We build surgical equipment to order, one unit at a time, for university clinics. They want an image-guided robot, with its tracking camera and head mount, that drills a narrow channel from behind the ear to the cochlea.

1. Volume is five units a year. Single parts must be replaceable for years.
2. Drilling thrust reaches 23 N. The bit's tip must arrive within 0.5 mm of the planned point.
3. The bit must withdraw at least 40 mm in a straight line. Its line must tilt 40° to either side of mid-position.
4. The drill must reach 430 mm from the front of the arm's fixed base and carry 1 kg of tool anywhere in its reach. It must hold still when power fails.
5. The clinics' handpiece is 21 mm thick, with an 18 mm neck and a locking groove 16.4 mm in diameter and 3.1 mm wide. Staff must remove it without tools or mains power, and one person must then be able to move the arm off the head.
6. Forces at the drill must be measured in all directions.
7. The head loads its support with 50 N. It lies on vacuum cushions of 96 x 72 mm with hook-and-loop backs, and must turn at least 45° to each side.
8. The unit hangs on the 25 x 10 mm accessory rail across the table's head end, must not drop when its clamp is eased, and weighs at most 15 kg.
9. The controller cart gives 24 V, 250 W, isolated, and a 24 V standby battery. IEC 60601-1 applies. Exposed metal is bonded to a DIN 42801 pin with less than 0.2 ohm.
10. The tracking camera has two M5 threads 50 mm apart and must see the tool and the head.
11. The arm works under a sterile drape, near saline, so its own wiring may not hang outside.

The maker has a general workshop for machining, sheet metal, welding, printing and assembly, and outside suppliers for castings, mouldings, gears, coatings and electronics.

**Design reasoning**

**What the bit asks of the arm**

The hard number is 0.5 mm at the bit's tip while 23 N pushes back. Only movement between drill and head counts, so I look at that loop first. Separate rail clamps for arm and head mount would be lighter to carry, but any slip of either clamp on the rail would then show at the tip. I put both on one welded frame with one clamp. If the rail shifts, drill and head shift together.

A drill needs three coordinates and two directions; turning about its own line is the spindle's job. Five axes are enough, and a sixth would only add weight at the wrist. A feed slide at the wrist would give a straight stroke simply. But a slide and motor of, say, 0.4 kg at 406 mm would cost the shoulder another 1.6 N m, so the five axes make the stroke together. From the drilling position, 45 mm of withdrawal moves no axis by more than 10.5°.

The first axis is level, the second crosses it, and the third runs parallel to the second, 195 mm on. The fourth rolls the forearm and the fifth tilts the tool. Shoulder to drill line is 195 + 118 + 93 = 406 mm; from the base's front seam it is 488 mm. I crank the forearm so that axis 4, axis 5 and the drill's line meet in one point. Thrust along the drill then has no lever about either wrist axis, and two much smaller drives will do.

**Torque, and where the motors go**

One kilogram at 406 mm is 4.0 N m. With the links' own weight I estimate 13.4 N m on axis 1, 13.2 N m on axis 2 and 5.8 N m on axis 3, arm stretched. One drive serves all three: a 0.1 N m motor, a 2:1 belt and a 120:1 strain wave reducer give 0.1 x 2 x 120 x 0.7 = 16.8 N m. The wrist drives give 0.02 x 2 x 100 x 0.7 = 2.8 N m; a kilogram at the very top of the handpiece, 141 mm above axis 5, asks 1.4 N m.

Thrust at full reach is 23 x 0.406 = 9.3 N m. When drilling downward it relieves axis 1. With the arm rolled on its side and stretched, it could add to the weight on axis 2 and make 22.5 N m, more than that drive's 20 N m peak. The controller must refuse to drill there; the model doesn't have that limit yet.

A motor in line with each large joint would save the belt. With brake and encoder it is 61 mm long, though, and its solid shaft would stand where the wires must pass. So the motors stand beside their joints. Those of axes 2 and 3 share a box under the upper arm, which limits the elbow to 115° each way.

Each large joint runs in one crossed roller bearing, 30 x 55 x 10 mm. Weight and thrust together tilt the first one with about 29 N m, or 2 x 29 / 0.042 = 1.4 kN on the rollers, against a rating of 8.36 kN. The small joints use a preloaded pair of thin ball bearings, 35 x 44 x 5 mm. Magnetic encoders read the output side, so belt and reducer errors are seen. At 18 bits, one step at 406 mm is 0.01 mm. A dog in an arc groove stops every joint 2° past its limit.

**Wires through turning joints**

The drape rules out outside loops. Seven 1 mm wires link a drive board for each axis, and a bonding wire goes with them: a bundle of 3.4 mm. In each joint they pass a steel tube, which turns with the output link inside the hollow input shaft. The tube is 4.5 mm in bore at the large joints and 3.5 mm at the small ones, where fewer wires go on. An O-ring seals the tube's foot, and an acetal bush in a guard over the pulley steadies its head. With the guard off, the tube draws out by hand. The leads of drill, marker and camera stay outside.

**Tool and release**

A six-axis force sensor, 80 N and 4 N m, sits between wrist and tool. Thrust acts 28 mm from its middle, which makes 0.65 N m. A flange and a hand-turned M50 nut hold the drill holder, with the optical marker dowelled to it. A knurled thumb screw holds the handpiece: its 3 mm brass pin stands in the 3.1 mm groove. Eased, it lets the handpiece draw out along its bit.

The motor of every axis has a spring-applied brake. A button on the rear cover puts the brake of axis 1 on the standby battery, so one hand presses while the other swings the arm up.

**Holding the head and the rail**

The head shell is a large free form. At five a year a mould for a laminate doesn't pay, so I print it in ASA and paint it. A printed crown is too soft to pass the head's moment into a shaft, so an aluminium cone 98 mm across is bonded in. The 50 N acts 170 mm from the stub shaft's 15.9 mm neck: 8.5 N m, or 22 MPa, tripled at worst by the notch, against a yield of 190 MPa. An index pin locks the shell every 18°, up to 54° each way.

The frame is square and rectangular steel tube with 2 mm walls, welded and painted. The clamp's fixed jaw is 165 mm long and reaches 6 mm down behind the rail with a square hook, so the unit still hangs when the screw is eased. Lifting it off needs the lower jaw fully open, 9.5 mm.

**Making five a year**

Castings would need patterns and then machining of every bearing seat anyway. I mill the arm's shells from 6061-T6 and anodise them. This asks for flat seams, pockets open to one side, deep corners of 7 mm radius, and screws reached from outside in lugs and scallops. Output hubs are turned from 7075-T6; input shafts, sensor adapter and tool flange from 303 stainless. Motor plates are flat 3 mm blanks with slots for belt tension. Reducers, bearings, motors, encoders, belts, sensor, camera and its jointed stalk are bought.

Assembly runs from the seams inward. Hub and bearing go into each housing, then the next link is screwed on from the open input side with a straight driver. Reducer, input shaft, motor, belt, tube and guard follow, then boards and wires. Only the board of axis 4 goes in earlier, with the elbow's upper shell. The covers come off with their boards still plugged in, thanks to stowed service loops.

The shells' seams go together with a thin bead of neutral-curing silicone, which the screws press out until metal meets metal. The knuckle's lid ends 0.2 mm short of the knuckle's disc, and silicone fills that gap too. A cover that has been off gets a fresh bead. Apart from the camera's foot and whatever turns or slides by hand, each coated part without a bonding wire has one screw whose seat and thread are masked before coating and stay bare. That screw goes in without thread locker; a drop of lacquer over its head secures and marks it.

**Check against the brief**

The model that follows doesn't yet have the moved brakes or the monitor on the axes; no unit may be released without both. Nor does it show the silicone or the bare bonding screws.

1. Five a year: met; no part that I make needs a mould or pattern. Single spares: met for the screwed parts; the welded frame and the glued units, such as the head shell with its cone, are replaced whole. For years: not shown until the makers of the bought parts confirm supply.
2. 0.5 mm at 23 N: to be tested. I estimate 0.19 mm from the head mount alone; the arm's and the tracking's shares have to be worked out.
3. Stroke and tilt: met, 45 mm from the drilling position against 40, and 48° against 40°; how straight the five axes keep the stroke is to be tested.
4. Reach 488 mm against 430: met. 1 kg: met, 13.4 N m against a rated 16.8. Brakes: 0.2 x 240 = 48 N m at a large joint and 0.05 x 200 = 10 N m at a small one, before losses, but only as long as the belts hold, since the brakes sit on the motors. A torn belt would drop the arm on the patient, so holding still is missed. The brakes must move to the input shafts, and the monitor described below must close them when a belt tears. The present brakes take shafts of 5 and 3 mm; brakes for the hollow shafts of 8 and 7 mm, and the room for them beside the pulleys, have to be worked out. With their present torque they hold 0.2 x 120 = 24 N m and 0.05 x 100 = 5 N m there, above the drives' rated 16.8 and 2.8 N m.
5. Handpiece out by hand: met, two turns draw the pin back 1.6 mm from a groove 0.8 mm deep. Swinging the arm up: to be tested, as the reducer resists being driven backward; its maker must first give that torque.
6. Force sensing: met, though the drill's outside cable adds its own pull to the reading.
7. Turning ±54° against 45°: met. Cushions: met, two 54 x 14 mm hook strips hold each 96 x 72 mm back. Head load: the stub shaft holds it easily; the bond, the printed shell and its sag are to be tested.
8. Rail hook: met. Mass: budget 12.3 kg, sum of pieces about 13.6 kg, with the brakes still on the motors; both are under 15 kg, but whether the unit stays so is to be summed and weighed once the brakes have moved.
9. Power: motors and brakes 115 W, drill 60 W, camera 12 W, logic 24 W, together 211 W of 250; met. Bonding: 1 m of 0.25 mm² copper along the arm's links is 0.07 ohm. The frame, its mounting plate, the base tub, the elbow head, the large joints' bearing rings, all covers but the rear one and the marker have no bonding wire. Through paint or anodising I'd expect over 0.2 ohm, so one screw with a bare seat and thread bonds each of them to its neighbour. 12 mm of M2.5 stainless screw is 0.72 x 0.012 / 3.4 = 0.003 ohm, which leaves over 0.1 ohm for the contacts, to be measured on every unit. Parts that turn or slide by hand, and the camera's stalk and foot, have no such screw and are to be tested. IEC 60601-1 is missed as long as one fault can injure the patient, for want of the monitor and the moved brakes; the rest of it is to be tested.
10. Camera mounting: met, two M5 screws 50 mm apart. Its view of the tool is to be tested, that of the head isn't shown: the head's middle lies about 42° off the camera's axis, which its field of view has to cover, and a marker on the head must be added to the model.
11. Drive wiring inside: met; the leads of drill and marker run outside the arm. Whether the marker's may is still to be asked of the buyer. If the drape tears, saline could reach live boards above the patient through dry seams, so silicone closes them, and the rim of the forearm's blanking plug too. The vent low in the rear cover stays open; its top is 1.8 mm below the board there. How well all this keeps saline out is to be tested.

Some weak spots stay open. Axis 1 may peak at 25 N m on a reducer rated 24, and axis 4 at 6 on one rated 5, so only briefly; the maker's peak ratings have to allow it. Rolling the forearm alone from the drilling position would strike the head, so the controller must withdraw first. One fault there, or on any other axis while the bit is in the bone, could injure the patient, so a second, independent monitor on both the motor and the output encoders of all five axes must cut motor power and close the brakes in time; its stopping distance is to be tested. Both encoders of an axis end on the very drive board that the monitor has to check, so its own way to read them and to cut the power has to be worked out first. Some cover screws leave little more than 0.5 mm to the edge; if a first part breaks out there, they must move inward. The base's dowel pairs need 0.02 mm in position. One regulator on the drive board runs close to its temperature limit; its heat has to be worked out, or a larger one fitted.

design.py (build123d, millimetres) builds the pieces and their assembly, and ends with product, the parts list, where each made piece names the folder of its shop programs. Its other words: bodies: what moves as one, the first standing still; joins: how the copies of a body hold; joints: a tree, each at 0 in the pose drawn; couples: gears, screws, belts and cables; cables: drawn only; order: each copy with the way it comes from, and how far; show: about six seconds of the product at work; stands: false if it is held, hung or bolted down; mounted: what a wall, door or bench holds; yearly: how many are made in a year; spec: the ratings, loads, sizes and flows of such a product; drives: what moves each axis; tools: tool points with their payload. Part 1 of 5:

FILE: design.py
"""Five-axis image-guided drilling robot for cochlear implantation, with its tracking camera and head mount."""

import math
from types import SimpleNamespace as Sizes

from build123d import *


# ---- Axes and pose
AXIS_HEIGHT = 340  # axis 1 above the underside of the frame
SHOULDER_OFFSET = 82  # seam of axis 1 to axis 2
UPPER_ARM = 195  # axis 2 to axis 3
ELBOW_LENGTH = 118  # axis 3 to the seam of axis 4
CRANK_LENGTH = 93  # seam of axis 4 to axis 5
WRIST_OFFSET = 39  # seam of axis 5 to the drill axis
POSE = {"base roll": -5, "shoulder": 85, "elbow": 71, "forearm roll": 30, "tool pitch": 8}  # from the stretched arm
LIMIT = {"base roll": 90, "shoulder": 110, "elbow": 115, "forearm roll": 100, "tool pitch": 48}  # to each side; the motor box bounds the elbow, the handpiece tool pitch
OVERTRAVEL = 2  # the stops stand this far past the limits, just before the elbow link meets the motor box, or the handpiece the forearm

# ---- Common to all shells
GAP = 0.5  # between two links
WALL = 2.5
LEAD_IN = 0.3
RACE_CORNER = 0.2  # chamfer of the bearing rings
PRESS = 0.02  # interference of pins and plugs
POCKET_R = 7  # corners of deep pockets
HUB_DOWEL, SEAM_DOWEL, FOOT_DOWEL, TOOL_DOWEL = (2, 6), (3, 10), (4, 12), (3, 6)  # ISO 2338
DOWEL_ROOM = 1  # in a blind hole, beyond the dowel's end
CLEAR = {2: 2.4, 2.5: 2.9, 3: 3.4, 4: 4.5, 5: 5.5, 6: 6.6, 8: 9}  # ISO 273 medium
HEAD = {2: 3.8, 2.5: 4.5, 3: 5.5, 4: 7, 5: 8.5, 6: 10}  # ISO 4762
COUNTERBORE = {2: 4.3, 2.5: 5.2, 3: 6.5, 4: 8, 5: 9.5, 6: 11}
HEX_KEY = {2: 1.5, 2.5: 2, 3: 2.5, 4: 3, 5: 4, 6: 5}
COVER_SCREW = 2.5
COVER_THREAD = 6.5  # depth of the holes for the cover screws
LUG_R, LUG_BLEND, WEDGE_ANGLE = 3, 2.5, 30
LUG_SUNK, LUG_PROUD = 0.5, 2.4  # how far a lug's screw stands outside the wall

# ---- Joints: z runs from the seam into the housing, x toward the motor
LARGE = Sizes(
    ring_d=66, ring_t=3, ring_pcd=60, ring_screws=12, ring_land=45, pad_d=38, pad_edge=0.3, spigot=2,
    bearing=(30, 55, 10), bearing_z=(3,), shoulder_to=19, cup_room=48,
    hub_shoulder=36, hub_top=16, cup_z=17, hub_screw=3, hub_pcd=22, hub_counterbore=6.4, hub_seat=12.5, dowel_r=13, nip=0.1,
    code_ring=(34, 44), code_z=(13.5, 16),
    spline_d=60, spline_w=6.5, spline_pcd=54, spline_holes=12, spline_hole=3.5, spline_screw=3, spline_z=38.4,
    ratio=120, pitch_d=43.18, boss_d=27.2, boss_bore=11, boss_pcd=19, boss_hole=3.5, boss_screw=3, clamp_t=2,
    generator_hub=18.8, generator_p=4.6, set_screw=3,
    shaft_d=8, shaft_bore=5.5, collar_d=10, input_bearing=(8, 12, 3.5), cap_t=2.5, tube=(5, 4.5),
    teeth=(40, 20), belt_w=6, belt_z=54.75, flange_t=1, pulley_boss=0, pulley_hub=(16, 7),
    motor_d=40, motor_l=32, motor_pilot=17, motor_pcd=26, motor_screw=3, motor_shaft=5, belt_over_plate=13.25,
    brake=(32, 20), encoder=(24, 9), plate=(34, 54), plate_screw=3, plate_slot=3.4, plate_span=48)
SMALL = Sizes(
    ring_d=45, ring_t=2.5, ring_pitch=0.5, ring_relief=0.9, ring_land=42, pad_d=37, pad_edge=0.1, spigot=0,
    bearing=(35, 44, 5), bearing_z=(2.5, 7.5), shoulder_d=42, shoulder_to=15.5, cup_room=29.5,
    hub_shoulder=38, hub_top=15, cup_z=5.5, hub_screw=2.5, hub_pcd=23.5, hub_counterbore=5.3, hub_seat=2.4, dowel_r=11.75, nip=0.6,
    code_ring=(36, 40), code_z=(13, 15),
    spline_d=40, spline_w=5, spline_pcd=35, spline_holes=6, spline_hole=2.9, spline_screw=2.5, spline_z=22.7,
    ratio=100, pitch_d=27.94, boss_d=17.5, boss_bore=7, boss_pcd=12.5, boss_hole=2.4, boss_screw=2, clamp_t=1.5,
    generator_hub=12.5, generator_p=3.6, set_screw=2,
    shaft_d=7, shaft_bore=4.5, collar_d=8.2, input_bearing=(7, 11, 3), cap_t=2, tube=(4, 3.5),
    teeth=(32, 16), belt_w=4, belt_z=38.8, flange_t=0.6, pulley_boss=0.5, pulley_hub=(10, 5),
    motor_d=22, motor_l=32, motor_pilot=13, motor_pcd=17, motor_screw=2, motor_shaft=3, belt_over_plate=9.2,
    brake=(22, 18), encoder=(20, 8), plate=(22, 35), plate_screw=2.5, plate_slot=3.1, plate_span=28)
RING_GAP = 0.3  # the bearing rings shield the bearings' seals, and stand this far off the turning pad and race
RING_SLOTS = Sizes(count=6, width=4, depth=1.4, end=21.3, corner=1.3)  # for the slotted key that draws the small bearing ring to 9 N m
SEAL_SUNK, SEAL_T, ROLLER_SHOULDERS = 0.2, 0.6, (40.2, 44)  # the output bearings' own seals, and the gap that they close in the large one
CUP_RELIEF = 0.7  # between the cap and the turning cup
NOSE_BEARING, NOSE_Z = (7, 11, 3), 23  # the large input shaft's second bearing
CAP_LAND = 0.8
NIP = 0.1  # bearing rings stand this far off their links, and hubs by their own nip, so that their screws clamp even the narrowest races
END_FLOAT = 0.2  # of the large input shaft between its bearings
SHIM_T = 0.1  # friction shim under the large flexspline
STOP_R, STOP_DOG, STOP_DOG_ANGLE, STOP_GROOVE = 25, (4, 3), 6, (4.6, 2.8)  # width and height of the dog and its groove
SMALL_DOG, SMALL_DOG_ANGLE, SMALL_DOG_H = (22.8, 24), 10, 2.5  # radii, half angle and height of the small joints' dog
SMALL_GROOVE, SMALL_GROOVE_CORNER = (21.5, 25.3), 1.2
READER_SLOT, READER_END, READER_SCREW_R, READER_ANGLE = 12, 29.5, 26, 120  # the reader's pocket, which the circular spline covers
WIRE_SEAL = Sizes(hole=3.4, d=3.9, bore=1.2, head=(4.6, 1))  # round the reader's lead in the input cap
TUBE_LENGTH = {"base roll": 67, "shoulder": 64, "elbow": 64, "forearm roll": 47, "tool pitch": 47}  # plain guide tubes
TUBE_CORD, TUBE_GLAND = 1, (0.8, 1.5)  # the O-ring that seals a tube's foot and keeps it from turning, and its gland's width and depth
END_BUSH = Sizes(wall=1.5, flange=1, flange_t=0.7, socket=1.2, play=0.05, grip=0.08, end_float=0.2, mouth=0.6)  # steadies a tube's head in the guard
GUARD = Sizes(d=32, t=1.2, gap=0.5, leg=5.5, leg_angle=60, tab=(4, 22), tie_r=18.5)  # over the large pulleys
BRIDGE = Sizes(width=10, posts=(12.2, 14.8), foot=2.5, end=20.5)  # the guard over the small pulleys, on two of the input cap's screws
GUARD_PLAY = 0.1  # round the screws that centre the guards
WIRE, BUNDLE, TIE = 1, 3.4, (2.5, 1)  # one wire of the bus, eight of them, and the band of a cable tie
WIRE_CLIP, CLIP_EYE = (8, 5), 2.6  # size and height of the self-adhesive clips, and height of their eye
SLEEVE_D, SLEEVE_TOP = 48, 20.2  # the small joints' bearing housing
PROBE_D, PROBE_R, PROBE_SCREW_R = 3, 21.7, 28  # the small joints' encoder reader
PLATE_T, PLATE_SLOT = 3.04, 2  # motor plates and their tensioning travel
BELT_PITCH = 2
SHAFT_FLAT, FLAT_LENGTH, SET_SCREW_ANGLES = 0.4, 4.5, (0, 90)  # under the set screws
BELT_TEETH = {"base roll": 66, "shoulder": 106, "elbow": 106, "forearm roll": 62, "tool pitch": 95}
BOARD, BOARD_T, BOARD_R, BOARD_HOLE, BOARD_HOLES, BOARD_STAND, BOARD_THREAD = (44, 30), 1.6, 4, 2.2, (37, 23), 3, 4.7
BOARD_STANDOFF = (5, 3)  # length and stud of the M2 standoffs in the motor box, which is too deep to mill posts in
STANDOFF_THREAD = 4.2  # depth of the blind holes for their studs
SPOT_D, SPOT_DEPTH, BOND_THREAD = {3: 6.5, 6: 13}, 0.2, 8  # the bonding points' spot faces, which are masked and stay bare
TOOTHED_WASHER = {3: (3.2, 6, 0.4), 6: (6.4, 11, 0.7)}  # DIN 6797 A
SOLDER_TAG = {3: Sizes(hole=3.2, ring=5.5, t=0.3, eye_at=10.5, wide=3, eye=1.4), 6: Sizes(hole=6.4, ring=10.5, t=0.4, eye_at=15.75, wide=4.5, eye=2)}
XH = Sizes(name="XH", pitch=2.5, ends=4.9, depth=5.75, height=7, mated=9.8)  # JST XH and GH keyed headers
GH = Sizes(name="GH", pitch=1.25, ends=4.5, depth=4.25, height=4, mated=7.3)
HEADERS = {  # series, poles, place and angle on the drive board
    "bus in": (XH, 7, (-5.3, 11.4), 0), "bus out": (XH, 7, (-5.3, -11.4), 180), "motor": (XH, 5, (-12, 0), 90),
    "encoder": (GH, 5, (10.55, 11.5), 0), "reader": (GH, 4, (10.55, -11.5), 180)}

# ---- Base: x runs along axis 1 from the seam to the rear
BARREL_R = 33
BASE_HALF, BASE_CREASE, BASE_FOOT = 35, -13, -60
BASE_FRONT, BASE_SEAM, BASE_REAR, BASE_END = 35, 56, 144, 157
BASE_INSIDE = 27.5
BASE_LUG_Z, BASE_LUG_ANGLE, BASE_LUG = 2, 48, 6
HOOD_SCREWS, HOOD_SCREW_Y, HOOD_SEAT = (71, 134), 31.5, -2
REAR_SCREWS, REAR_SEAT = ((31, 1), (32.6, -32), (32.6, -56)), 151
TUB_SCREW, TUB_SEAT = (32.4, -55), 46
FOOT_SCREWS = ((45.5, 22), (129, 31))
FOOT_DOWEL_Y, TUB_DOWEL = 13, (31.3, -20)
FRONT_HOLE_Z = -55
SOCKET_AT, SOCKET_D, EARTH_AT = (-8, 9), 15, (-8, -9)
BASE_BOARD_Z = -37
VENT_D = 2.4
RELEASE_AT, EARTH_TAG_ANGLE = (15, 2), 180  # the button that opens the brake of axis 1, behind the plug
RELEASE = Sizes(d=16, head=(18, 2), button=12, travel=2.5, thread=15, depth=26, nut=(18, 3), tags=(4, 5, 7))  # its tags: pitch, rows apart, length
MOUNT_T = 10

# ---- Shoulder knuckle and elbow link
PADDLE_TOP, PADDLE_CEILING = -1.5, -6
KNUCKLE_DISC, KNUCKLE_SEAM, KNUCKLE_WALL, KNUCKLE_SEAT = 27, -16, 8, -23
KNUCKLE_SCREWS, KNUCKLE_SCREW_R, KNUCKLE_SCREW_ANGLE = (-13, -33, -66), 31, 48
KNUCKLE_BEVEL = (26, 14)
ELBOW_R, ELBOW_HALF, ELBOW_CREASE, ELBOW_FOOT, ELBOW_FOOT_HALF, ELBOW_CORNER = 28, 32, -18, -52, 27, 10
ELBOW_TAIL, ELBOW_BARREL, ELBOW_SEAM, ELBOW_FRONT = -20, 66, 80, 98
ELBOW_LUG_Z, ELBOW_LUG_ANGLE, ELBOW_LUG = (-8, -30), 45, 7
ELBOW_SCREWS, ELBOW_SCREW_Y, ELBOW_SEAT = (-16, 15, 56), 28.8, -25
ELBOW_INSIDE, ELBOW_BOARD_X, ELBOW_DOWEL, ELBOW_CLIP_Y = 24, 42, (27.6, -14.5), 12

# ---- Upper arm: x runs from axis 2 to axis 3
ARM_R, ARM_BOTTOM, ARM_SEAM, ARM_TOP, ARM_TIP, ARM_EDGE = 33, 2, 47, 69, 61, 4
ARM_WALL, LID_ROOM, LID_STEP = 3.2, 4, (17, 62.5)  # how far the lid is hollowed beyond each axis, for the wires and the guard
ARM_LUG_PITCH, ARM_LUG_ANGLE, ARM_SEAT = 48, 62, 55
GREASE_Z, CLIP_AT = 20, (178, 17)
ARM_LINE = Sizes(z=23.5, width=0.5, depth=0.25)  # the fine line round the housing
BELLY_LENGTH, BELLY_BOTTOM, BELLY_LUG_SPAN, BELLY_LUG, BELLY_CORNER = 91, -60, 57, 5, 3
BELLY_BOARD_SPAN = 42

# ---- Cranked forearm: x runs along axis 4, y along axis 5
CRANK_HALF, BLOCK_FRONT, BLOCK_END, BLOCK_EDGE, END_LID_T = 27, 42, 22, 4, 3
CHEEK_INNER, CHEEK_SEAM, CHEEK_OUTER, CHEEK_BEVEL, CHEEK_EDGE = -56, -77, -88, 7, 3
CHEEK_SCREWS, CHEEK_SCREW_Z, CHEEK_LUG_ANGLE, CHEEK_SEAT = (5, 58), 24.9, 48, -84
CHEEK_INSIDE, BLOCK_INSIDE, BLOCK_REAR_WALL, CHEEK_CLIP_X, CHEEK_SKIN = 21.5, 24, 5, 76, 1.5
END_SCREWS = ((4.5, 23), (38, 23))
PLUG_AT, PLUG_D = (-10, 8), 14

# ---- Wrist output and tool: z as in the joint of axis 5
ADAPTER_D, ADAPTER_T, ADAPTER_SKIRT, SKIRT_BORE = 47, 4.5, 5, 41
SENSOR_D, SENSOR_T, SENSOR_PCD = 40, 12.2, 26
FLANGE_D, FLANGE_T, FLANGE_SKIRT, DOWEL_R, SENSOR_SEAT = 46, 3.3, 4.2, 18, SENSOR_D + 0.04
NUT_D, NUT_T, NUT_LIP, NUT_FLUTES, NUT_FLUTE_R, NUT_FLUTE_DEPTH = 62, 15, 2.5, 12, 7, 2
NUT_THREAD, NUT_PITCH, NUT_RELIEF, NUT_TURNS = 50, 1, 3.15, 8
HOLDER_X, HOLDER_Y, HOLDER_HALF = (-20, 14), 13, 18
HOLDER_RELIEF = (13, 4)  # diameter and offset: it leaves the neck two lands, opposite the thumb screw
THUMB_LENGTH, THUMB_PIN = 12, (3, 1.2)  # the screw that locks the handpiece by hand, and its brass pin
NECK_GROOVE = (16.4, 3.1)  # diameter and width of the handpiece's locking groove
MARKER_SCREWS, MARKER_DOWELS = ((10.5, -2.5), (10.5, -9.5)), ((10.5, 2.5), (10.5, -14.5))
NECK_D, MICROMOTOR_D, DRILL_TOP, DRILL_JOINT, DRILL_NOSE, DRILL_END, BIT_TIP = 18, 21, 141, 42, -47, -61, -90
NIPPLE = Sizes(d=2.5, z=24, angle=40, reach=21)  # the handpiece's irrigation nipple
MARKER_X, MARKER_Z, MARKER_T, MARKER_CORNER = (-20, 17), (-44, 18), 10, 11
MARKER_PLUG_X, BIT_SEAT = 11, -35
MARKER_LID_T, MARKER_REBATE, MARKER_FLOOR, MARKER_SEAT, MARKER_WALL = 1.5, (1, 1.6), -7, -6, 2.5
MARKER_LEDS = ((-13, 12), (1, 5), (-13, -20), (5, -36))  # no two of their distances are alike

# ---- Frame and head mount: heights from the underside of the frame
TUBE, WIDE_TUBE, TUBE_WALL, TUBE_R, CAP_T, THIN_CAP_T = 47.625, 63.5, 2, 3, 6.35, 3.04
FRAME_Y, POST_X, POST_TOP, POST_KNEE, KNEE_ANGLE, BAR_END = -216, -116, 240, 86, 32, 142
RISER_X, RISER_SCREWS, RISER_DOWEL_X = 104, (18, 11), 25
DOWEL_FLOAT = 0.5  # to each side, along the riser cap's slot
STUB_Z, STUB_D, STUB_LENGTH, STUB_SPIGOT, STUB_PCD, STUB_THREAD = 218, 30, 25, 16, 20, 24
BUSH_D, BUSH_FLANGE, STUB_PILOT = 25, 9, (10, 4)
INDEX_R, INDEX_STEP, INDEX_STEPS = 12.2, 18, 3  # the holes that lock the shell's roll, to each side of upright
INDEX_PIN, STOP_PIN, PIN_SEAT, STOP_SLOT = (3, 10), (3, 14), 7, 3.4
CROWN_PLATE_D, CROWN_PLATE_T, CROWN_NOSE, CROWN_RIM, CROWN_FLAT = 98, 24, (28, 4), 3, 31
GLUE_GAP, GLUE_LINE = 0.2, 0.05  # round the crown plate, and under its cone
SHELL_ROLL, SHELL_RIM, SHELL_DEPTH = 2 * INDEX_STEP, 37, 1.05
SHELL_SIDE, SHELL_TONGUE, TONGUE_HALF = 184, 240, 62
RIM_BEAD = Sizes(d=5, inset=0.5, sunk=1)  # the rolled edge
SHELL_ROWS = ((10, 30), (16, 45), (28, 62), (44, 76), (66, 89), (95, 99), (125, 106), (155, 108), (185, 106), (215, 101), (245, 95))  # x, half width
SHELL_RIB, SHELL_RIB_Z, SHELL_RIB_HALF = (20, 17, 14, 12, 10, 8, 3, 0, 0, 0, 0), -10, 30  # a band round the crown, row by row
SHELL_CROWN = ((-1, 19, 7), (4, 22, 19))  # x, radius, band
SHELL_INSIDE = ((CROWN_PLATE_T, 50, 0), (33, 61, 7), (47, 73, 13), (68, 85, 14), (96, 95, 5), (125, 102, 0), (155, 104, 0), (185, 102, 0), (215, 97, 0), (245, 91, 0))
SHELL_LINING = (-10, 40)  # the rows above give x, half width and a lining, which is full below the first height and gone at the second
RAIL, RAIL_CORNER, RAIL_LENGTH = (10, 25), 1, 280  # European accessory rail 25 x 10, across the head end of the operating table
SADDLE, SADDLE_T, CLAMP_SCREW_Y = (-48, 28, -22, 22), 4.76, -5
JAW_LENGTH, JAW_HEEL, JAW_WALL, JAW_NOSE = 80, -9, 8, 25  # along the rail, then in x from the clamp's screw
JAW_ROOF, JAW_T, JAW_AIR = 7, 14, 1
LIP_H, LIP_ANGLE, LIP_ROOT = 4, 30, 0.762
RAIL_HOOK, RAIL_PLAY = 7, 0.3  # the fixed jaw's square hook: its depth from the roof, and its play behind the rail
JAW_REACH = 125  # the fixed jaw runs on under the cross tube, past the centre of mass
JAW_TRAVEL = RAIL_HOOK + LIP_H - 2 * JAW_AIR + 0.5  # the unit lifts off its rail only with the jaw right open
GUIDE_PIN, GUIDE_SPAN, CLAMP_STUD = (10, 40), 56, 120
JAW_UNDER = JAW_ROOF + 2 * JAW_AIR + RAIL[1] + JAW_T
CLAMP_HEIGHT = CLAMP_STUD - TUBE - SADDLE_T
CUSHION, BACKING_T, CUSHION_WELT = (96, 72), 10, 1.2
HOOK_STRIP, HOOK_SPAN, PAD_DEPTH = (54, 14, 2), 24, 14  # two strips under each cushion, on one flat pad
HOOK_TAB = (-32, -5, -28, -20)  # the forehead cushion's spare patch of tape, above the shell's rim
CUSHIONS = {  # x, angle and radius in the shell, lean along the wall, thickness of the bag
    "Forehead": (129, 170, 95, 10, 23), "Temple": (154, 230, 101, 1, 52), "Occiput": (145, 292, 101, 3, 36)}
SKULL_AT, SKULL_ROLL = (13, FRAME_Y, 242), 4  # its crown
SKULL_ROWS = ((0, -8, 10, 8), (3, -27, 29, 23), (13, -51, 51, 43), (30, -71, 69, 58), (55, -83, 79, 67), (80, -87, 79, 67), (100, -83, 70, 64),
              (118, -82, 44, 62), (131, -84, 4, 50), (141, -86, -26, 33), (152, -87, -36, 29))  # x, face, back, half width

# ---- Camera
CAMERA_AT, CAMERA_TILT = (126, -98, 441), 17  # middle of its face
CAMERA_ROWS = ((0, 122, 54), (2, 128, 60), (8, 134, 66), (25, 139, 71), (70, 141, 74), (125, 136, 72), (152, 128, 66), (162, 118, 56), (165, 104, 44))  # depth, width, height
LENS_SPAN, LENS_RING_D, LENS_D, LENS_SUNK, BEZEL = 52, 40, 20, 7, 2
PANEL_INSET, PANEL_SUNK = 1.5, (0.5, 1.5)  # the front panel, and the depths of its face and its back
CAMERA_SEAM, CAMERA_PLUG_AT, CAMERA_PLUG_D, CAMERA_PLUG_DROP = 0.6, (28, -12), 14, 34
CAMERA_PAD, FOOT_Y, FOOT_HALF, FOOT_T, FOOT_HOLES, FOOT_STUD = -39, (35, 152), 28, 6.35, (60, 110), (11, 142)
STALK_ROD, STALK_CLAMP_X, STALK_UPPER_Z, STALK_LOWER_Z, STALK_FOOT_X = 9, 197, 352, 334, 118


# ---------------------------------------------------------------- Modelling helpers

CUT = Mode.SUBTRACT
FRONT = Plane((0, 0, 0), x_dir=(1, 0, 0), z_dir=(0, -1, 0))  # sketches in x and z, heights along -y


def polar(radius, angle, centre=(0, 0)):
    return centre[0] + radius * math.cos(math.radians(angle)), centre[1] + radius * math.sin(math.radians(angle))


def bolt_circle(diameter, count, start=0):
    return [polar(diameter / 2, start + 360 * k / count) for k in range(count)]


def mirrored_u(points):
    return [(side * u, v) for u, v in points for side in (1, -1)]


def mirrored_v(points):
    return [(u, side * v) for u, v in points for side in (1, -1)]


def oblong(u0, u1, v0, v1, radius=0):
    with BuildSketch() as sketch:
        with Locations(((u0 + u1) / 2, (v0 + v1) / 2)):
            RectangleRounded(u1 - u0, v1 - v0, radius) if radius else Rectangle(u1 - u0, v1 - v0)
    return sketch.sketch


def discs(diameter, points=((0, 0),)):
    with BuildSketch() as sketch:
        with Locations(*points):
            Circle(diameter / 2)
    return sketch.sketch


def outline(points, radius=0):
    with BuildSketch() as sketch:
        Polygon(*points, align=None)
        if radius:
            fillet(sketch.vertices(), radius)
    return sketch.sketch


def round_ended(u0, u1, radius):
    """Square at u0, with a half round about u1."""
    way = math.copysign(radius, u1 - u0)
    with BuildSketch() as sketch:
        with BuildLine():
            Polyline((u1, radius), (u0, radius), (u0, -radius), (u1, -radius))
            ThreePointArc((u1, -radius), (u1 + way, 0), (u1, radius))
        make_face()
    return sketch.sketch


def lugged(wall, centres, proud=()):
    """A wall's outline with screw lugs blended into it; proud gives the outward angle of lugs that stand on a neck."""
    with BuildSketch() as sketch:
        add(wall)
        for centre, angle in zip(centres, proud or [None] * len(centres)):
            with Locations(centre):
                Circle(LUG_R)
                if proud:
                    Rectangle(2 * LUG_R, 2 * LUG_R, rotation=angle, align=(Align.MAX, Align.CENTER))
        rim = wall.faces()[0].outer_wire()
        roots = [v for v in sketch.vertices() if min(math.dist((v.X, v.Y), c) for c in centres) < 1.5 * LUG_R and rim.distance_to(v) < 1e-4]
        fillet(roots, LUG_BLEND - 0.5 * bool(proud))
    return sketch.sketch


def prism(sketch, start, end, plane=Plane.XY, mode=Mode.ADD):
    return extrude(plane.offset(start).location * sketch, end - start, dir=plane.z_dir, mode=mode)


def holes(diameter, points, start, end, plane=Plane.XY):
    prism(discs(diameter, points), start, end, plane, CUT)


def turned(profile, plane=Plane.XY, mode=Mode.ADD, at=(0, 0)):
    """Revolves a list of (diameter, height) about the plane's normal."""
    origin = plane.from_local_coords(at)
    section = Plane(origin, x_dir=plane.x_dir, z_dir=-plane.y_dir).location * outline([(d / 2, z) for d, z in profile])
    revolve(section, Axis(origin, plane.z_dir), mode=mode)


def screw_holes(size, points, face, seat, end, plane=Plane.XY):
    """Clearance holes from face to seat, and counterbores or scallops from there to end."""
    holes(CLEAR[size], points, face, seat, plane)
    holes(COUNTERBORE[size], points, seat, end, plane)


def dowel_holes(dowel, points, face, way, fit, plane=Plane.XY):
    """Blind reamed holes for one half of each dowel; fit is -PRESS where it sticks and PRESS where it slides."""
    holes(dowel[0] + fit, points, face, face + way * (dowel[1] / 2 + DOWEL_ROOM), plane)


def sector(radii, middle, half_angle, corner=0):
    with BuildSketch() as sketch:
        with BuildLine():
            inner, outer = ([polar(r, middle + a) for a in (-half_angle, 0, half_angle)] for r in radii)
            ThreePointArc(*inner)
            Line(inner[2], outer[2])
            ThreePointArc(*outer[::-1])
            Line(outer[0], inner[0])
        make_face()
        if corner:
            fillet(sketch.vertices(), corner)
    return sketch.sketch


def arc_slot(radius, half_angle, width):
    with BuildSketch() as arc:
        SlotArc(Edge.make_three_point_arc(*[polar(radius, 180 + a) for a in (-half_angle, 0, half_angle)]), width)
    return arc.sketch


def countersunk_holes(size, points, face, end, plane=Plane.XY):
    mouth, way = 2.24 * size + 0.1, math.copysign(1, end - face)
    for point in points:
        turned([(0, face), (mouth, face), (CLEAR[size], face + way * (mouth - CLEAR[size]) / 2), (CLEAR[size], end), (0, end)], plane, CUT, point)


def wedge_lugs(wall, lugs, face, length, height, plane=Plane.XY):
    """Lugs that stand full for length from face, then run out into the wall."""
    way, run = math.copysign(1, length), height / math.tan(math.radians(WEDGE_ANGLE))
    tip = face + length + way * run
    with BuildSketch() as wide:
        add(wall)
        offset(amount=height, kind=Kind.INTERSECTION)
    with BuildPart() as wedges:
        loft([plane.offset(face + length).location * wide.sketch, plane.offset(tip).location * wall], ruled=True)
        prism(lugs, face, tip, plane, Mode.INTERSECT)
        prism(lugs, face, face + length, plane)
    add(wedges.part)


def keel(radius, half, crease, foot, foot_half, corner=0):
    """A barrel on top, slanting out to a crease and down to a flat foot."""
    touch = polar(radius, keel_slant(radius, half, crease))
    with BuildSketch() as sketch:
        with BuildLine():
            ThreePointArc(touch, (0, radius), (-touch[0], touch[1]))
            Polyline((-touch[0], touch[1]), (-half, crease), (-foot_half, foot), (foot_half, foot), (half, crease), touch)
        make_face()
        if corner:
            fillet(sketch.vertices().group_by(Axis.Y)[0], corner)
    return sketch.sketch


def keel_slant(radius, half, crease):
    return math.degrees(math.atan2(crease, half) + math.acos(radius / math.hypot(half, crease)))


def wall_lug(corner, angle, height):
    """Centres and outward angles of a pair of proud lugs on the flat walls that run through corner."""
    across = corner[0] - (height - corner[1]) * math.tan(math.radians(angle)) + LUG_PROUD / math.cos(math.radians(angle))
    return [((across, height), angle), ((-across, height), 180 - angle)]


def barrel_lug(radius, angle):
    return [(polar(radius + LUG_PROUD, a), a) for a in (angle, 180 - angle)]


def centres_of(lugs):
    return [centre for centre, _ in lugs]


def with_lugs(wall, lugs):
    return lugged(wall, centres_of(lugs), [angle for _, angle in lugs])


def oval(plane, width, height, fullness):
    """A closed section between an ellipse (fullness 2) and a rectangle."""
    swell = lambda v: math.copysign(abs(v) ** (2 / fullness), v)
    points = [plane.from_local_coords((width / 2 * swell(c), height / 2 * swell(s))) for c, s in bolt_circle(2, 24, 7.5)]
    return Face(Wire([Edge.make_spline(points, periodic=True)]))


def belt_centres(joint, teeth):
    """The distance between the pulleys at which a belt of so many teeth lies taut."""
    r1, r2 = (n * BELT_PITCH / (2 * math.pi) for n in joint.teeth)
    distance = teeth * BELT_PITCH / 3
    for _ in range(30):
        a = math.asin((r1 - r2) / distance)
        distance = (teeth * BELT_PITCH - r1 * (math.pi + 2 * a) - r2 * (math.pi - 2 * a)) / (2 * math.cos(a))
    return distance


# ---------------------------------------------------------------- Sizes that follow from the others

JOINT = {"base roll": LARGE, "shoulder": LARGE, "elbow": LARGE, "forearm roll": SMALL, "tool pitch": SMALL}
CENTRES = {axis: belt_centres(JOINT[axis], teeth) for axis, teeth in BELT_TEETH.items()}
for j in (LARGE, SMALL):
    j.bearing_top = j.bearing_z[-1] + j.bearing[2]
    j.hub_face = j.ring_t + j.spigot if j.spigot else 0
    j.cup_wall = 0.012 * j.pitch_d
    j.boss_top = j.cup_z + round(7 * j.cup_wall, 1)
    j.spline_top = j.spline_z + j.spline_w
    j.generator_top = j.spline_top - 0.3
    j.cap_under = j.spline_top + CUP_RELIEF
    j.cap_top = j.spline_top + j.cap_t
    j.motor_reach = j.belt_over_plate + PLATE_T
    j.pulley_face = j.belt_w + 1
    j.pulley_top = j.belt_z + j.pulley_face / 2 + j.flange_t
    j.tube_seat = j.tube[0] + 0.1
    j.tube_exit = j.tube[1] + 0.1
    j.tube_gland = round(j.tube[0] + 2 * TUBE_GLAND[0], 1)
    j.bush_d = j.tube[0] + 2 * END_BUSH.wall
    j.bush_z = j.pulley_top + GUARD.gap
    j.tube_top = j.bush_z + END_BUSH.socket - END_BUSH.end_float
    j.guard_under = j.bush_z + END_BUSH.flange_t
    j.guard_top = j.guard_under + GUARD.t
TUBE_FOOT = {axis: JOINT[axis].tube_top - length for axis, length in TUBE_LENGTH.items()}
GUARD_LEGS = mirrored_v([polar(LARGE.spline_pcd / 2, GUARD.leg_angle)])
BRIDGE_FEET = mirrored_v([(0, SMALL.spline_pcd / 2)])
READER = Rot(0, 0, READER_ANGLE)

# Each joint's plane in the link that houses it, and in the link that it turns
ARM_SEAM_Z = PADDLE_TOP + GAP
BASE_JOINT = Plane((0, 0, 0), x_dir=(0, 0, -1), z_dir=(1, 0, 0))
SHOULDER_JOINT = Plane((0, 0, ARM_SEAM_Z))
ELBOW_JOINT = Plane((UPPER_ARM, 0, ARM_SEAM_Z), x_dir=(-1, 0, 0), z_dir=(0, 0, 1))
FOREARM_JOINT = Plane((ELBOW_LENGTH, 0, 0), x_dir=(0, 0, -1), z_dir=(-1, 0, 0))
WRIST_JOINT = Plane((CRANK_LENGTH, -WRIST_OFFSET, 0), x_dir=(-1, 0, 0), z_dir=(0, -1, 0))
SHOULDER_PAD = Plane((-SHOULDER_OFFSET, 0, ARM_SEAM_Z), x_dir=(-1, 0, 0), z_dir=(0, 0, 1))
ELBOW_PAD = Plane((0, 0, ARM_SEAM_Z), x_dir=(-1, 0, 0), z_dir=(0, 0, 1))
FOREARM_PAD = Plane((0, 0, 0), x_dir=(0, 0, -1), z_dir=(-1, 0, 0))
WRIST_PAD = Plane((0, -WRIST_OFFSET, 0), x_dir=(-1, 0, 0), z_dir=(0, -1, 0))

BOARD_SCREWS = mirrored_u(mirrored_v([(BOARD_HOLES[0] / 2, BOARD_HOLES[1] / 2)]))
FOREARM_LEDGE = WRIST_OFFSET + SMALL.belt_z - SMALL.motor_reach
BOND_IN_PADDLE, BOND_IN_ARM = (6, 10.5), (28, 21)  # from the joint's axis
BONDS = {  # each link's bonding point: its body, and its plane with x along the tag
    "base": ("frame", Plane((BASE_SEAM, -22, -47), x_dir=(0, 1, -1), z_dir=(1, 0, 0))),
    "knuckle": ("knuckle", Plane((BOND_IN_PADDLE[0] - SHOULDER_OFFSET, BOND_IN_PADDLE[1], PADDLE_CEILING), x_dir=(1, 0, 0), z_dir=(0, 0, -1))),
    "shoulder": ("upper arm", Plane((BOND_IN_ARM[0], -BOND_IN_ARM[1], ARM_SEAM), x_dir=(1, 0, 0), z_dir=(0, 0, 1))),
    "elbow": ("upper arm", Plane((UPPER_ARM - BOND_IN_ARM[0], BOND_IN_ARM[1], ARM_SEAM), x_dir=(-1, 0, 0), z_dir=(0, 0, 1))),
    "elbow link": ("elbow link", Plane((*BOND_IN_PADDLE, PADDLE_CEILING), x_dir=(0, 1, 0), z_dir=(0, 0, -1))),
    "forearm": ("forearm", Plane((36.5, -FOREARM_LEDGE, -18), x_dir=(1, 0, 0), z_dir=(0, -1, 0)))}


def plate_screws(axis):
    return mirrored_v([(CENTRES[axis], JOINT[axis].plate_span / 2)])


RING_SCREWS = bolt_circle(LARGE.ring_pcd, LARGE.ring_screws, 180 / LARGE.ring_screws)


def spline_screws(j):
    return bolt_circle(j.spline_pcd, 6, 30)


def spline_seat(j, top):
    return [(j.cup_room, j.spline_z), (j.spline_d, j.spline_z), (j.spline_d, top - LEAD_IN), (j.spline_d + 2 * LEAD_IN, top), (0, top)]


def large_seats(plane, top):
    """Cuts the bearing seat, the room for the cup, the circular spline's seat, the reader's pocket and their tapped holes."""
    j, seat = LARGE, LARGE.bearing[1]
    turned([(0, j.ring_t), (seat + 2 * LEAD_IN, j.ring_t), (seat, j.ring_t + LEAD_IN), (seat, j.bearing_top), (j.cup_room, j.bearing_top), *spline_seat(j, top)], plane, CUT)
    holes(2, RING_SCREWS, j.ring_t, j.ring_t + 7, plane)
    holes(j.spline_screw, spline_screws(j), j.spline_z - 9, j.spline_z, plane)
    prism(READER * oblong(15, READER_END, -READER_SLOT / 2, READER_SLOT / 2, 4), j.shoulder_to, j.spline_z, plane, CUT)
    holes(2, [polar(READER_SCREW_R, READER_ANGLE)], j.bearing_top, j.shoulder_to, plane)  # right through, deburred, and closed by the bearing's outer race


def small_seats(plane, face):
    """Cuts the seats of the bearing housing and the circular spline, on each side of a web, and the way for the encoder probe."""
    j = SMALL
    turned([(0, face), (SLEEVE_D + 2 * LEAD_IN, face), (SLEEVE_D, face + LEAD_IN), (SLEEVE_D, SLEEVE_TOP), (j.cup_room, SLEEVE_TOP), *spline_seat(j, j.cap_top)], plane, CUT)
    holes(CLEAR[j.spline_screw], spline_screws(j), SLEEVE_TOP, j.spline_z, plane)
    holes(PROBE_D + 1.2, [(PROBE_R, 0)], SLEEVE_TOP, j.cap_top, plane)
    holes(2, [(PROBE_SCREW_R, 0)], j.cap_top - 5.5, j.cap_top, plane)


def pad_profile(j):
    """The pad that centres a link in its output bearing, clamps the inner race and turns in the bearing ring."""
    bore, c = j.bearing[0], j.pad_edge
    inner = [(bore, j.ring_t), (bore, j.hub_face - c), (bore - 2 * c, j.hub_face)] if j.spigot else [(bore + 2 * c, j.ring_t), (bore, j.ring_t - c), (bore, 0)]
    return [(j.pad_d, -GAP), (j.pad_d, j.ring_t - c), (j.pad_d - 2 * c, j.ring_t), *inner, (0, j.hub_face)]


def pad_holes(axis, plane, through):
    """For the hub's screws and dowel, and for the guide tube with its O-ring. The edge that the wires leave over is rounded by hand"""
    j = JOINT[axis]
    holes(j.hub_screw, bolt_circle(j.hub_pcd, 6, 30), through, j.hub_face, plane)
    for d, floor in ((j.tube_exit, through), (j.tube_seat, TUBE_FOOT[axis]), (j.tube_gland, j.hub_face - TUBE_GLAND[1])):
        holes(d, [(0, 0)], floor, j.hub_face, plane)
    holes(HUB_DOWEL[0] + PRESS, [(j.dowel_r, 0)], j.hub_face - HUB_DOWEL[1] / 2 - DOWEL_ROOM if j.spigot else through, j.hub_face, plane)


def stop_groove(axis, plane):
    """The arc in which the housing's dog runs; its ends are the joint's stops."""
    reach = LIMIT[axis] + OVERTRAVEL
    if JOINT[axis] is LARGE:
        sweep_to = reach + STOP_DOG_ANGLE - math.degrees((STOP_GROOVE[0] - STOP_DOG[0]) / 2 / STOP_R)
        prism(arc_slot(STOP_R, sweep_to, STOP_GROOVE[0]), -GAP - STOP_GROOVE[1], -GAP, plane, CUT)
    else:
        prism(sector(SMALL_GROOVE, 90, reach + SMALL_DOG_ANGLE, SMALL_GROOVE_CORNER), -GAP - SMALL_DOG_H, -GAP, plane, CUT)


def output_pad(axis, plane, through):
    turned([(0, -GAP), *pad_profile(JOINT[axis])], plane)
    pad_holes(axis, plane, through)
    stop_groove(axis, plane)


def board_posts(plane):
    """Four tapped posts under a drive board; the plane is the board's underside."""
    prism(discs(5, BOARD_SCREWS), -BOARD_STAND, 0, plane)
    holes(2, BOARD_SCREWS, -BOARD_THREAD, 0, plane)


def bonding_point(spot):
    holes(SPOT_D[3], [(0, 0)], -SPOT_DEPTH, 0, BONDS[spot][1])
    holes(3, [(0, 0)], -BOND_THREAD, 0, BONDS[spot][1])


# ---------------------------------------------------------------- Base

BASE_SECTION = keel(BARREL_R, BASE_HALF, BASE_CREASE, BASE_FOOT, BASE_HALF)
BASE_LUGS = wall_lug((BASE_HALF, BASE_CREASE), keel_slant(BARREL_R, BASE_HALF, BASE_CREASE), BASE_LUG_Z) + barrel_lug(BARREL_R, BASE_LUG_ANGLE)
FOOT_DOWELS = mirrored_v([(FOOT_SCREWS[0][0], FOOT_DOWEL_Y)])
HOOD_POINTS = mirrored_v([(x, HOOD_SCREW_Y) for x in HOOD_SCREWS])
BASE_BOARD = Plane((BASE_END - WALL - BOARD_STAND, 0, BASE_BOARD_Z), x_dir=(0, -1, 0), z_dir=(-1, 0, 0))


def make_base_head():
    with BuildPart() as head:
        prism(discs(2 * BARREL_R), LARGE.ring_t, BASE_FRONT, Plane.YZ)
        prism(BASE_SECTION, BASE_FRONT, BASE_SEAM, Plane.YZ)
        wedge_lugs(BASE_SECTION, with_lugs(BASE_SECTION, BASE_LUGS), BASE_SEAM, -8.5, LUG_PROUD + LUG_R + 0.2, Plane.YZ)
        large_seats(BASE_JOINT, BASE_SEAM)
        prism(oblong(15, 48, -15, 15, POCKET_R), LARGE.cap_top, BASE_SEAM, BASE_JOINT, CUT)  # belt
        holes(LARGE.plate_screw, plate_screws("base roll"), BASE_SEAM - 8, BASE_SEAM, BASE_JOINT)
        holes(COVER_SCREW, centres_of(BASE_LUGS), BASE_SEAM - 8, BASE_SEAM, Plane.YZ)
        screw_holes(3, mirrored_u([TUB_SCREW]), BASE_SEAM, TUB_SEAT, BASE_FRONT, Plane.YZ)
        holes(4, mirrored_v(FOOT_SCREWS[:1]), BASE_FOOT, BASE_FOOT + 10)
        holes(4, [(0, FRONT_HOLE_Z)], BASE_FRONT, BASE_FRONT + 7, Plane.YZ)
        dowel_holes(FOOT_DOWEL, FOOT_DOWELS, BASE_FOOT, 1, PRESS)
        dowel_holes(SEAM_DOWEL, mirrored_u([TUB_DOWEL]), BASE_SEAM, -1, -PRESS, Plane.YZ)
        bonding_point("base")
    return head.part


def make_base_tub():
    floor = BASE_FOOT + 3
    with BuildPart() as tub:
        prism(oblong(BASE_SEAM, BASE_REAR, -BASE_HALF, BASE_HALF), BASE_FOOT, BASE_CREASE)
        prism(oblong(BASE_SEAM, BASE_REAR, -BASE_INSIDE, BASE_INSIDE), floor, BASE_CREASE, mode=CUT)
        prism(oblong(HOOD_SCREWS[0] + 5, FOOT_SCREWS[1][0] - 5, WALL - BASE_HALF, BASE_HALF - WALL, POCKET_R), floor, BASE_CREASE, mode=CUT)
        holes(COVER_SCREW, HOOD_POINTS, BASE_CREASE - 7, BASE_CREASE)
        holes(3, mirrored_u([TUB_SCREW]), BASE_SEAM, BASE_SEAM + 8, Plane.YZ)
        dowel_holes(SEAM_DOWEL, mirrored_u([TUB_DOWEL]), BASE_SEAM, 1, PRESS, Plane.YZ)
        holes(COVER_SCREW, mirrored_u(REAR_SCREWS[1:]), BASE_REAR - 7, BASE_REAR, Plane.YZ)
        holes(4, mirrored_v(FOOT_SCREWS[1:]), BASE_FOOT, BASE_FOOT + 10)
    return tub.part


def base_room(foot):
    with BuildSketch() as room:
        Circle(BARREL_R - WALL)
        add(oblong(-BARREL_R, BARREL_R, foot, 0))
        add(oblong(-BASE_INSIDE, BASE_INSIDE, foot, BARREL_R), mode=Mode.INTERSECT)
        fillet(room.vertices().group_by(Axis.Y)[-1], 12)
        fillet(room.vertices().group_by(Axis.Y)[0], 4)
    return room.sketch


def make_base_hood():
    with BuildPart() as hood:
        prism(BASE_SECTION, BASE_SEAM, BASE_REAR, Plane.YZ)
        prism(with_lugs(BASE_SECTION, BASE_LUGS), BASE_SEAM, BASE_SEAM + BASE_LUG, Plane.YZ)
        split(bisect_by=Plane.XY.offset(BASE_CREASE), keep=Keep.TOP)
        prism(base_room(BASE_FOOT), BASE_SEAM, BASE_REAR, Plane.YZ, CUT)
        holes(CLEAR[COVER_SCREW], centres_of(BASE_LUGS), BASE_SEAM, BASE_SEAM + BASE_LUG, Plane.YZ)
        screw_holes(COVER_SCREW, HOOD_POINTS, BASE_CREASE, HOOD_SEAT, BARREL_R)
        holes(COVER_SCREW, mirrored_u(REAR_SCREWS[:1]), BASE_REAR - 6.5, BASE_REAR, Plane.YZ)
    return hood.part


def make_rear_cover():
    with BuildPart() as cover:
        prism(BASE_SECTION, BASE_REAR, BASE_END, Plane.YZ)
        fillet([e for e in cover.edges().group_by(Axis.X)[-1] if e.center().Z > BASE_FOOT + 1], 3)
        prism(base_room(BASE_FOOT + 3), BASE_REAR, BASE_END - WALL, Plane.YZ, CUT)
        board_posts(BASE_BOARD)
        screw_holes(COVER_SCREW, mirrored_u(REAR_SCREWS), BASE_REAR, REAR_SEAT, BASE_END, Plane.YZ)
        holes(SOCKET_D + 0.1, [SOCKET_AT], BASE_REAR, BASE_END, Plane.YZ)
        holes(CLEAR[6], [EARTH_AT], BASE_REAR, BASE_END, Plane.YZ)
        holes(SPOT_D[6], [EARTH_AT], BASE_REAR, BASE_END - WALL + SPOT_DEPTH, Plane.YZ)
        holes(RELEASE.d + 0.2, [RELEASE_AT], BASE_REAR, BASE_END, Plane.YZ)
        holes(VENT_D, [(0, FRONT_HOLE_Z)], BASE_REAR, BASE_END, Plane.YZ)
    return cover.part


# ---------------------------------------------------------------- Shoulder knuckle

KNUCKLE_POINTS = mirrored_v([*[(x, KNUCKLE_SCREW_R) for x in KNUCKLE_SCREWS], polar(KNUCKLE_SCREW_R, 180 - KNUCKLE_SCREW_ANGLE, (-SHOULDER_OFFSET, 0))])


def knuckle_room(end):
    with BuildSketch() as room:
        add(round_ended(end, -SHOULDER_OFFSET, BARREL_R - 6))
        fillet(room.vertices().group_by(Axis.X)[-1], POCKET_R)
    return room.sketch

def make_knuckle():
    with BuildPart() as knuckle:
        prism(discs(2 * BARREL_R), -KNUCKLE_DISC, -GAP, Plane.YZ)
        prism(oblong(-2 * KNUCKLE_DISC, -KNUCKLE_WALL, -BARREL_R, BARREL_R), -BARREL_R, KNUCKLE_SEAM, mode=CUT)
        prism(round_ended(-GAP, -SHOULDER_OFFSET, BARREL_R), KNUCKLE_SEAM, PADDLE_TOP)
        prism(knuckle_room(-KNUCKLE_WALL), KNUCKLE_SEAM, PADDLE_CEILING, mode=CUT)
        prism(oblong(WALL - KNUCKLE_DISC, -KNUCKLE_WALL, -20, 20, POCKET_R), PADDLE_CEILING, 20, mode=CUT)
        output_pad("base roll", BASE_JOINT, -KNUCKLE_WALL)
        output_pad("shoulder", SHOULDER_PAD, PADDLE_CEILING - ARM_SEAM_Z)
        holes(COVER_SCREW, KNUCKLE_POINTS, KNUCKLE_SEAM, KNUCKLE_SEAM + 7)
        bonding_point("knuckle")
    return knuckle.part


def make_knuckle_lid():
    end, (run, rise) = -KNUCKLE_WALL - 0.2, KNUCKLE_BEVEL
    with BuildPart() as lid:
        prism(round_ended(end, -SHOULDER_OFFSET, BARREL_R), -BARREL_R, KNUCKLE_SEAM)
        fillet([e for e in lid.edges().group_by(Axis.Z)[0] if e.center().X < end - 1], 4)
        for side in (1, -1):  # the corners run out toward the barrel
            split(bisect_by=Plane((end - run, side * BARREL_R, -BARREL_R), z_dir=(1 / run, side / rise, -1 / rise)), keep=Keep.BOTTOM)
        prism(knuckle_room(end - 16), WALL - BARREL_R, KNUCKLE_SEAM, mode=CUT)
        screw_holes(COVER_SCREW, KNUCKLE_POINTS, KNUCKLE_SEAM, KNUCKLE_SEAT, -BARREL_R)
    return lid.part


# ---------------------------------------------------------------- Upper arm

ARM_MIDDLE = UPPER_ARM / 2
ARM_LUGS = mirrored_v([(ARM_MIDDLE + (k - 1.5) * ARM_LUG_PITCH, ARM_R + LUG_SUNK) for k in range(4)]) + [
    polar(ARM_R + LUG_SUNK, out + a, (x, 0)) for x, out in ((0, 180), (UPPER_ARM, 0)) for a in (-ARM_LUG_ANGLE, 0, ARM_LUG_ANGLE)]
BELLY_LUGS = [((ARM_MIDDLE + end * BELLY_LUG_SPAN / 2, side * (ARM_R + LUG_PROUD)), side * 90) for end in (-1, 1) for side in (-1, 1)]
BELLY_BOARDS = [Plane((ARM_MIDDLE + side * BELLY_BOARD_SPAN / 2, 0, BELLY_BOTTOM + WALL + BOARD_STAND + BOARD_STANDOFF[0]), x_dir=(0, 1, 0), z_dir=(0, 0, 1)) for side in (-1, 1)]


def arm_outline(inset=0):
    with BuildSketch() as sketch:
        with Locations((ARM_MIDDLE, 0)):
            SlotCenterToCenter(UPPER_ARM, 2 * (ARM_R - inset))
    return sketch.sketch


def belly_outline(inset=0, radius=BELLY_CORNER):
    return oblong(ARM_MIDDLE - BELLY_LENGTH / 2 + inset, ARM_MIDDLE + BELLY_LENGTH / 2 - inset, inset - ARM_R, ARM_R - inset, radius)


def make_upper_arm():
    inside, ledge = ARM_R - ARM_WALL, ARM_SEAM_Z + LARGE.belt_z - LARGE.motor_reach
    motors = (CENTRES["shoulder"], UPPER_ARM - CENTRES["elbow"])
    with BuildPart() as arm:
        prism(arm_outline(), ARM_BOTTOM, ARM_SEAM)
        wedge_lugs(arm_outline(), lugged(arm_outline(), ARM_LUGS), ARM_SEAM, -COVER_THREAD, LUG_SUNK + LUG_R + 0.1)
        wedge_lugs(arm_outline(), with_lugs(arm_outline(), BELLY_LUGS), ARM_BOTTOM, 7.5, LUG_PROUD + LUG_R + 0.2)
        prism(oblong(ARM_R, UPPER_ARM - ARM_R, -inside, inside, POCKET_R), ledge, ARM_SEAM, mode=CUT)
        with BuildSketch() as well:  # leaves a post on each side of each motor
            add(oblong(ARM_R, UPPER_ARM - ARM_R, -LARGE.motor_d / 2 - 0.6, LARGE.motor_d / 2 + 0.6, POCKET_R))
            for x0, x1 in ((ARM_R, motors[0] - 5), (motors[0] + 5, motors[1] - 5), (motors[1] + 5, UPPER_ARM - ARM_R)):
                add(oblong(x0, x1, -inside, inside, POCKET_R))
        prism(well.sketch, ARM_BOTTOM + 3, ledge, mode=CUT)
        with BuildSketch() as window:
            add(belly_outline(WALL, POCKET_R))
            add(oblong(0, UPPER_ARM, -LARGE.motor_d / 2 - 0.6, LARGE.motor_d / 2 + 0.6), mode=Mode.INTERSECT)
            fillet(window.vertices(), POCKET_R)
            add(oblong(motors[0] + 5, motors[1] - 5, -inside, inside, POCKET_R))
        prism(window.sketch, ARM_BOTTOM, ARM_BOTTOM + 3, mode=CUT)
        for axis, plane in (("shoulder", SHOULDER_JOINT), ("elbow", ELBOW_JOINT)):
            large_seats(plane, ARM_SEAM - ARM_SEAM_Z)
            holes(LARGE.plate_screw, plate_screws(axis), ledge - ARM_SEAM_Z - 8, ledge - ARM_SEAM_Z, plane)
            bonding_point(axis)
        holes(COVER_SCREW, ARM_LUGS, ARM_SEAM - 6, ARM_SEAM)
        holes(COVER_SCREW, centres_of(BELLY_LUGS), ARM_BOTTOM, ARM_BOTTOM + 7)
        with BuildSketch(Plane.XY.offset(ARM_LINE.z)):
            add(arm_outline())
            add(arm_outline(ARM_LINE.depth), mode=CUT)
        extrude(amount=ARM_LINE.width, mode=CUT)
        for x0, x1 in ((-ARM_R, -20), (UPPER_ARM + 20, UPPER_ARM + ARM_R)):  # grease ports
            holes(3, [(0, GREASE_Z)], x0, x1, Plane.YZ)
    return arm.part


def make_upper_arm_lid():
    with BuildPart() as lid:
        prism(arm_outline(), ARM_SEAM, ARM_TOP)
        slope = (ARM_TOP - ARM_TIP) / ARM_R
        for x, out in ((0, -1), (UPPER_ARM, 1)):
            split(bisect_by=Plane((x, 0, ARM_TOP), z_dir=(out * slope, 0, 1)), keep=Keep.BOTTOM)
        fillet([e for e in lid.edges() if e.bounding_box().min.Z > ARM_SEAM + 1 and abs(e.length - 2 * ARM_R) > 0.1], ARM_EDGE)
        prism(lugged(arm_outline(), ARM_LUGS), ARM_SEAM, ARM_SEAT)
        prism(arm_outline(ARM_WALL), ARM_SEAM, ARM_TIP - 1.8, mode=CUT)
        prism(oblong(-LID_STEP[0], UPPER_ARM + LID_STEP[0], 4.5 - ARM_R, ARM_R - 4.5, LID_STEP[0]), ARM_SEAM, LID_STEP[1], mode=CUT)
        prism(oblong(-LID_ROOM, UPPER_ARM + LID_ROOM, 4.5 - ARM_R, ARM_R - 4.5, POCKET_R), ARM_SEAM, ARM_TOP - WALL, mode=CUT)
        screw_holes(COVER_SCREW, ARM_LUGS, ARM_SEAM, ARM_SEAT, ARM_TOP)
    return lid.part


def make_motor_box():
    floor = BELLY_BOTTOM + WALL
    with BuildPart() as box:
        prism(belly_outline(), BELLY_BOTTOM, ARM_BOTTOM)
        prism(with_lugs(belly_outline(), BELLY_LUGS), ARM_BOTTOM - BELLY_LUG, ARM_BOTTOM)
        prism(belly_outline(WALL, POCKET_R), floor + BOARD_STAND, ARM_BOTTOM, mode=CUT)
        with BuildSketch() as well:  # leaves two ledges for the boards' standoffs
            with Locations((ARM_MIDDLE, 0)):
                RectangleRounded(BELLY_LENGTH - 2 * WALL, BOARD_HOLES[0] - 5, POCKET_R)
        prism(well.sketch, floor, floor + BOARD_STAND, mode=CUT)
        for plane in BELLY_BOARDS:
            holes(2, BOARD_SCREWS, -STANDOFF_THREAD, 0, plane.offset(-BOARD_STANDOFF[0]))
        holes(CLEAR[COVER_SCREW], centres_of(BELLY_LUGS), ARM_BOTTOM - BELLY_LUG, ARM_BOTTOM)
    return box.part


# ---------------------------------------------------------------- Elbow link

ELBOW_SECTION = keel(ELBOW_R, ELBOW_HALF, ELBOW_CREASE, ELBOW_FOOT, ELBOW_FOOT_HALF, ELBOW_CORNER)
ELBOW_UPPER_LUGS = wall_lug((ELBOW_HALF, ELBOW_CREASE), keel_slant(ELBOW_R, ELBOW_HALF, ELBOW_CREASE), ELBOW_LUG_Z[0]) + barrel_lug(ELBOW_R, ELBOW_LUG_ANGLE)
ELBOW_LOWER_LUGS = wall_lug((ELBOW_HALF, ELBOW_CREASE), -math.degrees(math.atan2(ELBOW_HALF - ELBOW_FOOT_HALF, ELBOW_CREASE - ELBOW_FOOT)), ELBOW_LUG_Z[1])
ELBOW_POINTS = mirrored_v([(x, ELBOW_SCREW_Y) for x in ELBOW_SCREWS])
ELBOW_BOARD = Plane((ELBOW_BOARD_X, 0, PADDLE_CEILING - BOARD_STAND), x_dir=(1, 0, 0), z_dir=(0, 0, -1))


def make_elbow_head():
    top, lugs = ELBOW_LENGTH - ELBOW_SEAM, ELBOW_UPPER_LUGS + ELBOW_LOWER_LUGS
    with BuildPart() as head:
        prism(discs(2 * ELBOW_R), ELBOW_FRONT, ELBOW_LENGTH, Plane.YZ)
        prism(ELBOW_SECTION, ELBOW_SEAM, ELBOW_FRONT, Plane.YZ)
        wedge_lugs(ELBOW_SECTION, with_lugs(ELBOW_SECTION, lugs), ELBOW_SEAM, 7.5, LUG_PROUD + LUG_R + 0.2, Plane.YZ)
        prism(discs(2 * ELBOW_INSIDE + 2), SMALL.cap_top, top, FOREARM_JOINT, CUT)
        prism(oblong(10, 47, -10.5, 10.5, POCKET_R), SMALL.cap_top, top, FOREARM_JOINT, CUT)  # belt
        small_seats(FOREARM_JOINT, 0)
        holes(SMALL.plate_screw, plate_screws("forearm roll"), top - 8, top, FOREARM_JOINT)
        holes(COVER_SCREW, centres_of(lugs), ELBOW_SEAM, ELBOW_SEAM + 7, Plane.YZ)
        dowel_holes(SEAM_DOWEL, mirrored_u([ELBOW_DOWEL]), ELBOW_SEAM, 1, -PRESS, Plane.YZ)
    return head.part


def make_elbow_upper_shell():
    with BuildPart() as shell:
        prism(ELBOW_SECTION, ELBOW_TAIL, ELBOW_SEAM, Plane.YZ)
        prism(with_lugs(ELBOW_SECTION, ELBOW_UPPER_LUGS), ELBOW_SEAM - ELBOW_LUG, ELBOW_SEAM, Plane.YZ)
        split(bisect_by=Plane.XY.offset(ELBOW_CREASE), keep=Keep.TOP)
        prism(oblong(ELBOW_TAIL, ELBOW_BARREL, -ELBOW_HALF, ELBOW_HALF), PADDLE_TOP, ELBOW_R, mode=CUT)
        prism(oblong(ELBOW_TAIL + WALL, ELBOW_SEAM + POCKET_R, -ELBOW_INSIDE, ELBOW_INSIDE, POCKET_R), ELBOW_CREASE, PADDLE_CEILING, mode=CUT)
        prism(discs(2 * ELBOW_INSIDE + 2), ELBOW_BARREL + WALL, ELBOW_SEAM, Plane.YZ, CUT)
        board_posts(ELBOW_BOARD)
        output_pad("elbow", ELBOW_PAD, PADDLE_CEILING - ARM_SEAM_Z)
        bonding_point("elbow link")
        holes(CLEAR[COVER_SCREW], centres_of(ELBOW_UPPER_LUGS), ELBOW_SEAM - ELBOW_LUG, ELBOW_SEAM, Plane.YZ)
        holes(COVER_SCREW, ELBOW_POINTS, ELBOW_CREASE, ELBOW_CREASE + COVER_THREAD)
        dowel_holes(SEAM_DOWEL, mirrored_u([ELBOW_DOWEL]), ELBOW_SEAM, -1, PRESS, Plane.YZ)
    return shell.part


def make_elbow_lower_shell():
    with BuildPart() as shell:
        prism(ELBOW_SECTION, ELBOW_TAIL, ELBOW_SEAM, Plane.YZ)
        prism(with_lugs(ELBOW_SECTION, ELBOW_LOWER_LUGS), ELBOW_SEAM - ELBOW_LUG, ELBOW_SEAM, Plane.YZ)
        split(bisect_by=Plane.XY.offset(ELBOW_CREASE), keep=Keep.BOTTOM)
        for half, floor in ((ELBOW_INSIDE, ELBOW_FOOT + 6), (ELBOW_INSIDE - 5, ELBOW_FOOT + WALL)):
            prism(oblong(ELBOW_TAIL + WALL, ELBOW_SEAM + POCKET_R, -half, half, POCKET_R), floor, ELBOW_CREASE, mode=CUT)
        holes(CLEAR[COVER_SCREW], centres_of(ELBOW_LOWER_LUGS), ELBOW_SEAM - ELBOW_LUG, ELBOW_SEAM, Plane.YZ)
        screw_holes(COVER_SCREW, ELBOW_POINTS, ELBOW_CREASE, ELBOW_SEAT, ELBOW_FOOT)
    return shell.part


# ---------------------------------------------------------------- Cranked forearm

CHEEK_OUTLINE = round_ended(GAP, CRANK_LENGTH, CRANK_HALF)
CHEEK_LUGS = mirrored_v([polar(CRANK_HALF + LUG_SUNK, CHEEK_LUG_ANGLE, (CRANK_LENGTH, 0))])
CHEEK_POINTS = mirrored_v([(x, CHEEK_SCREW_Z) for x in CHEEK_SCREWS]) + CHEEK_LUGS
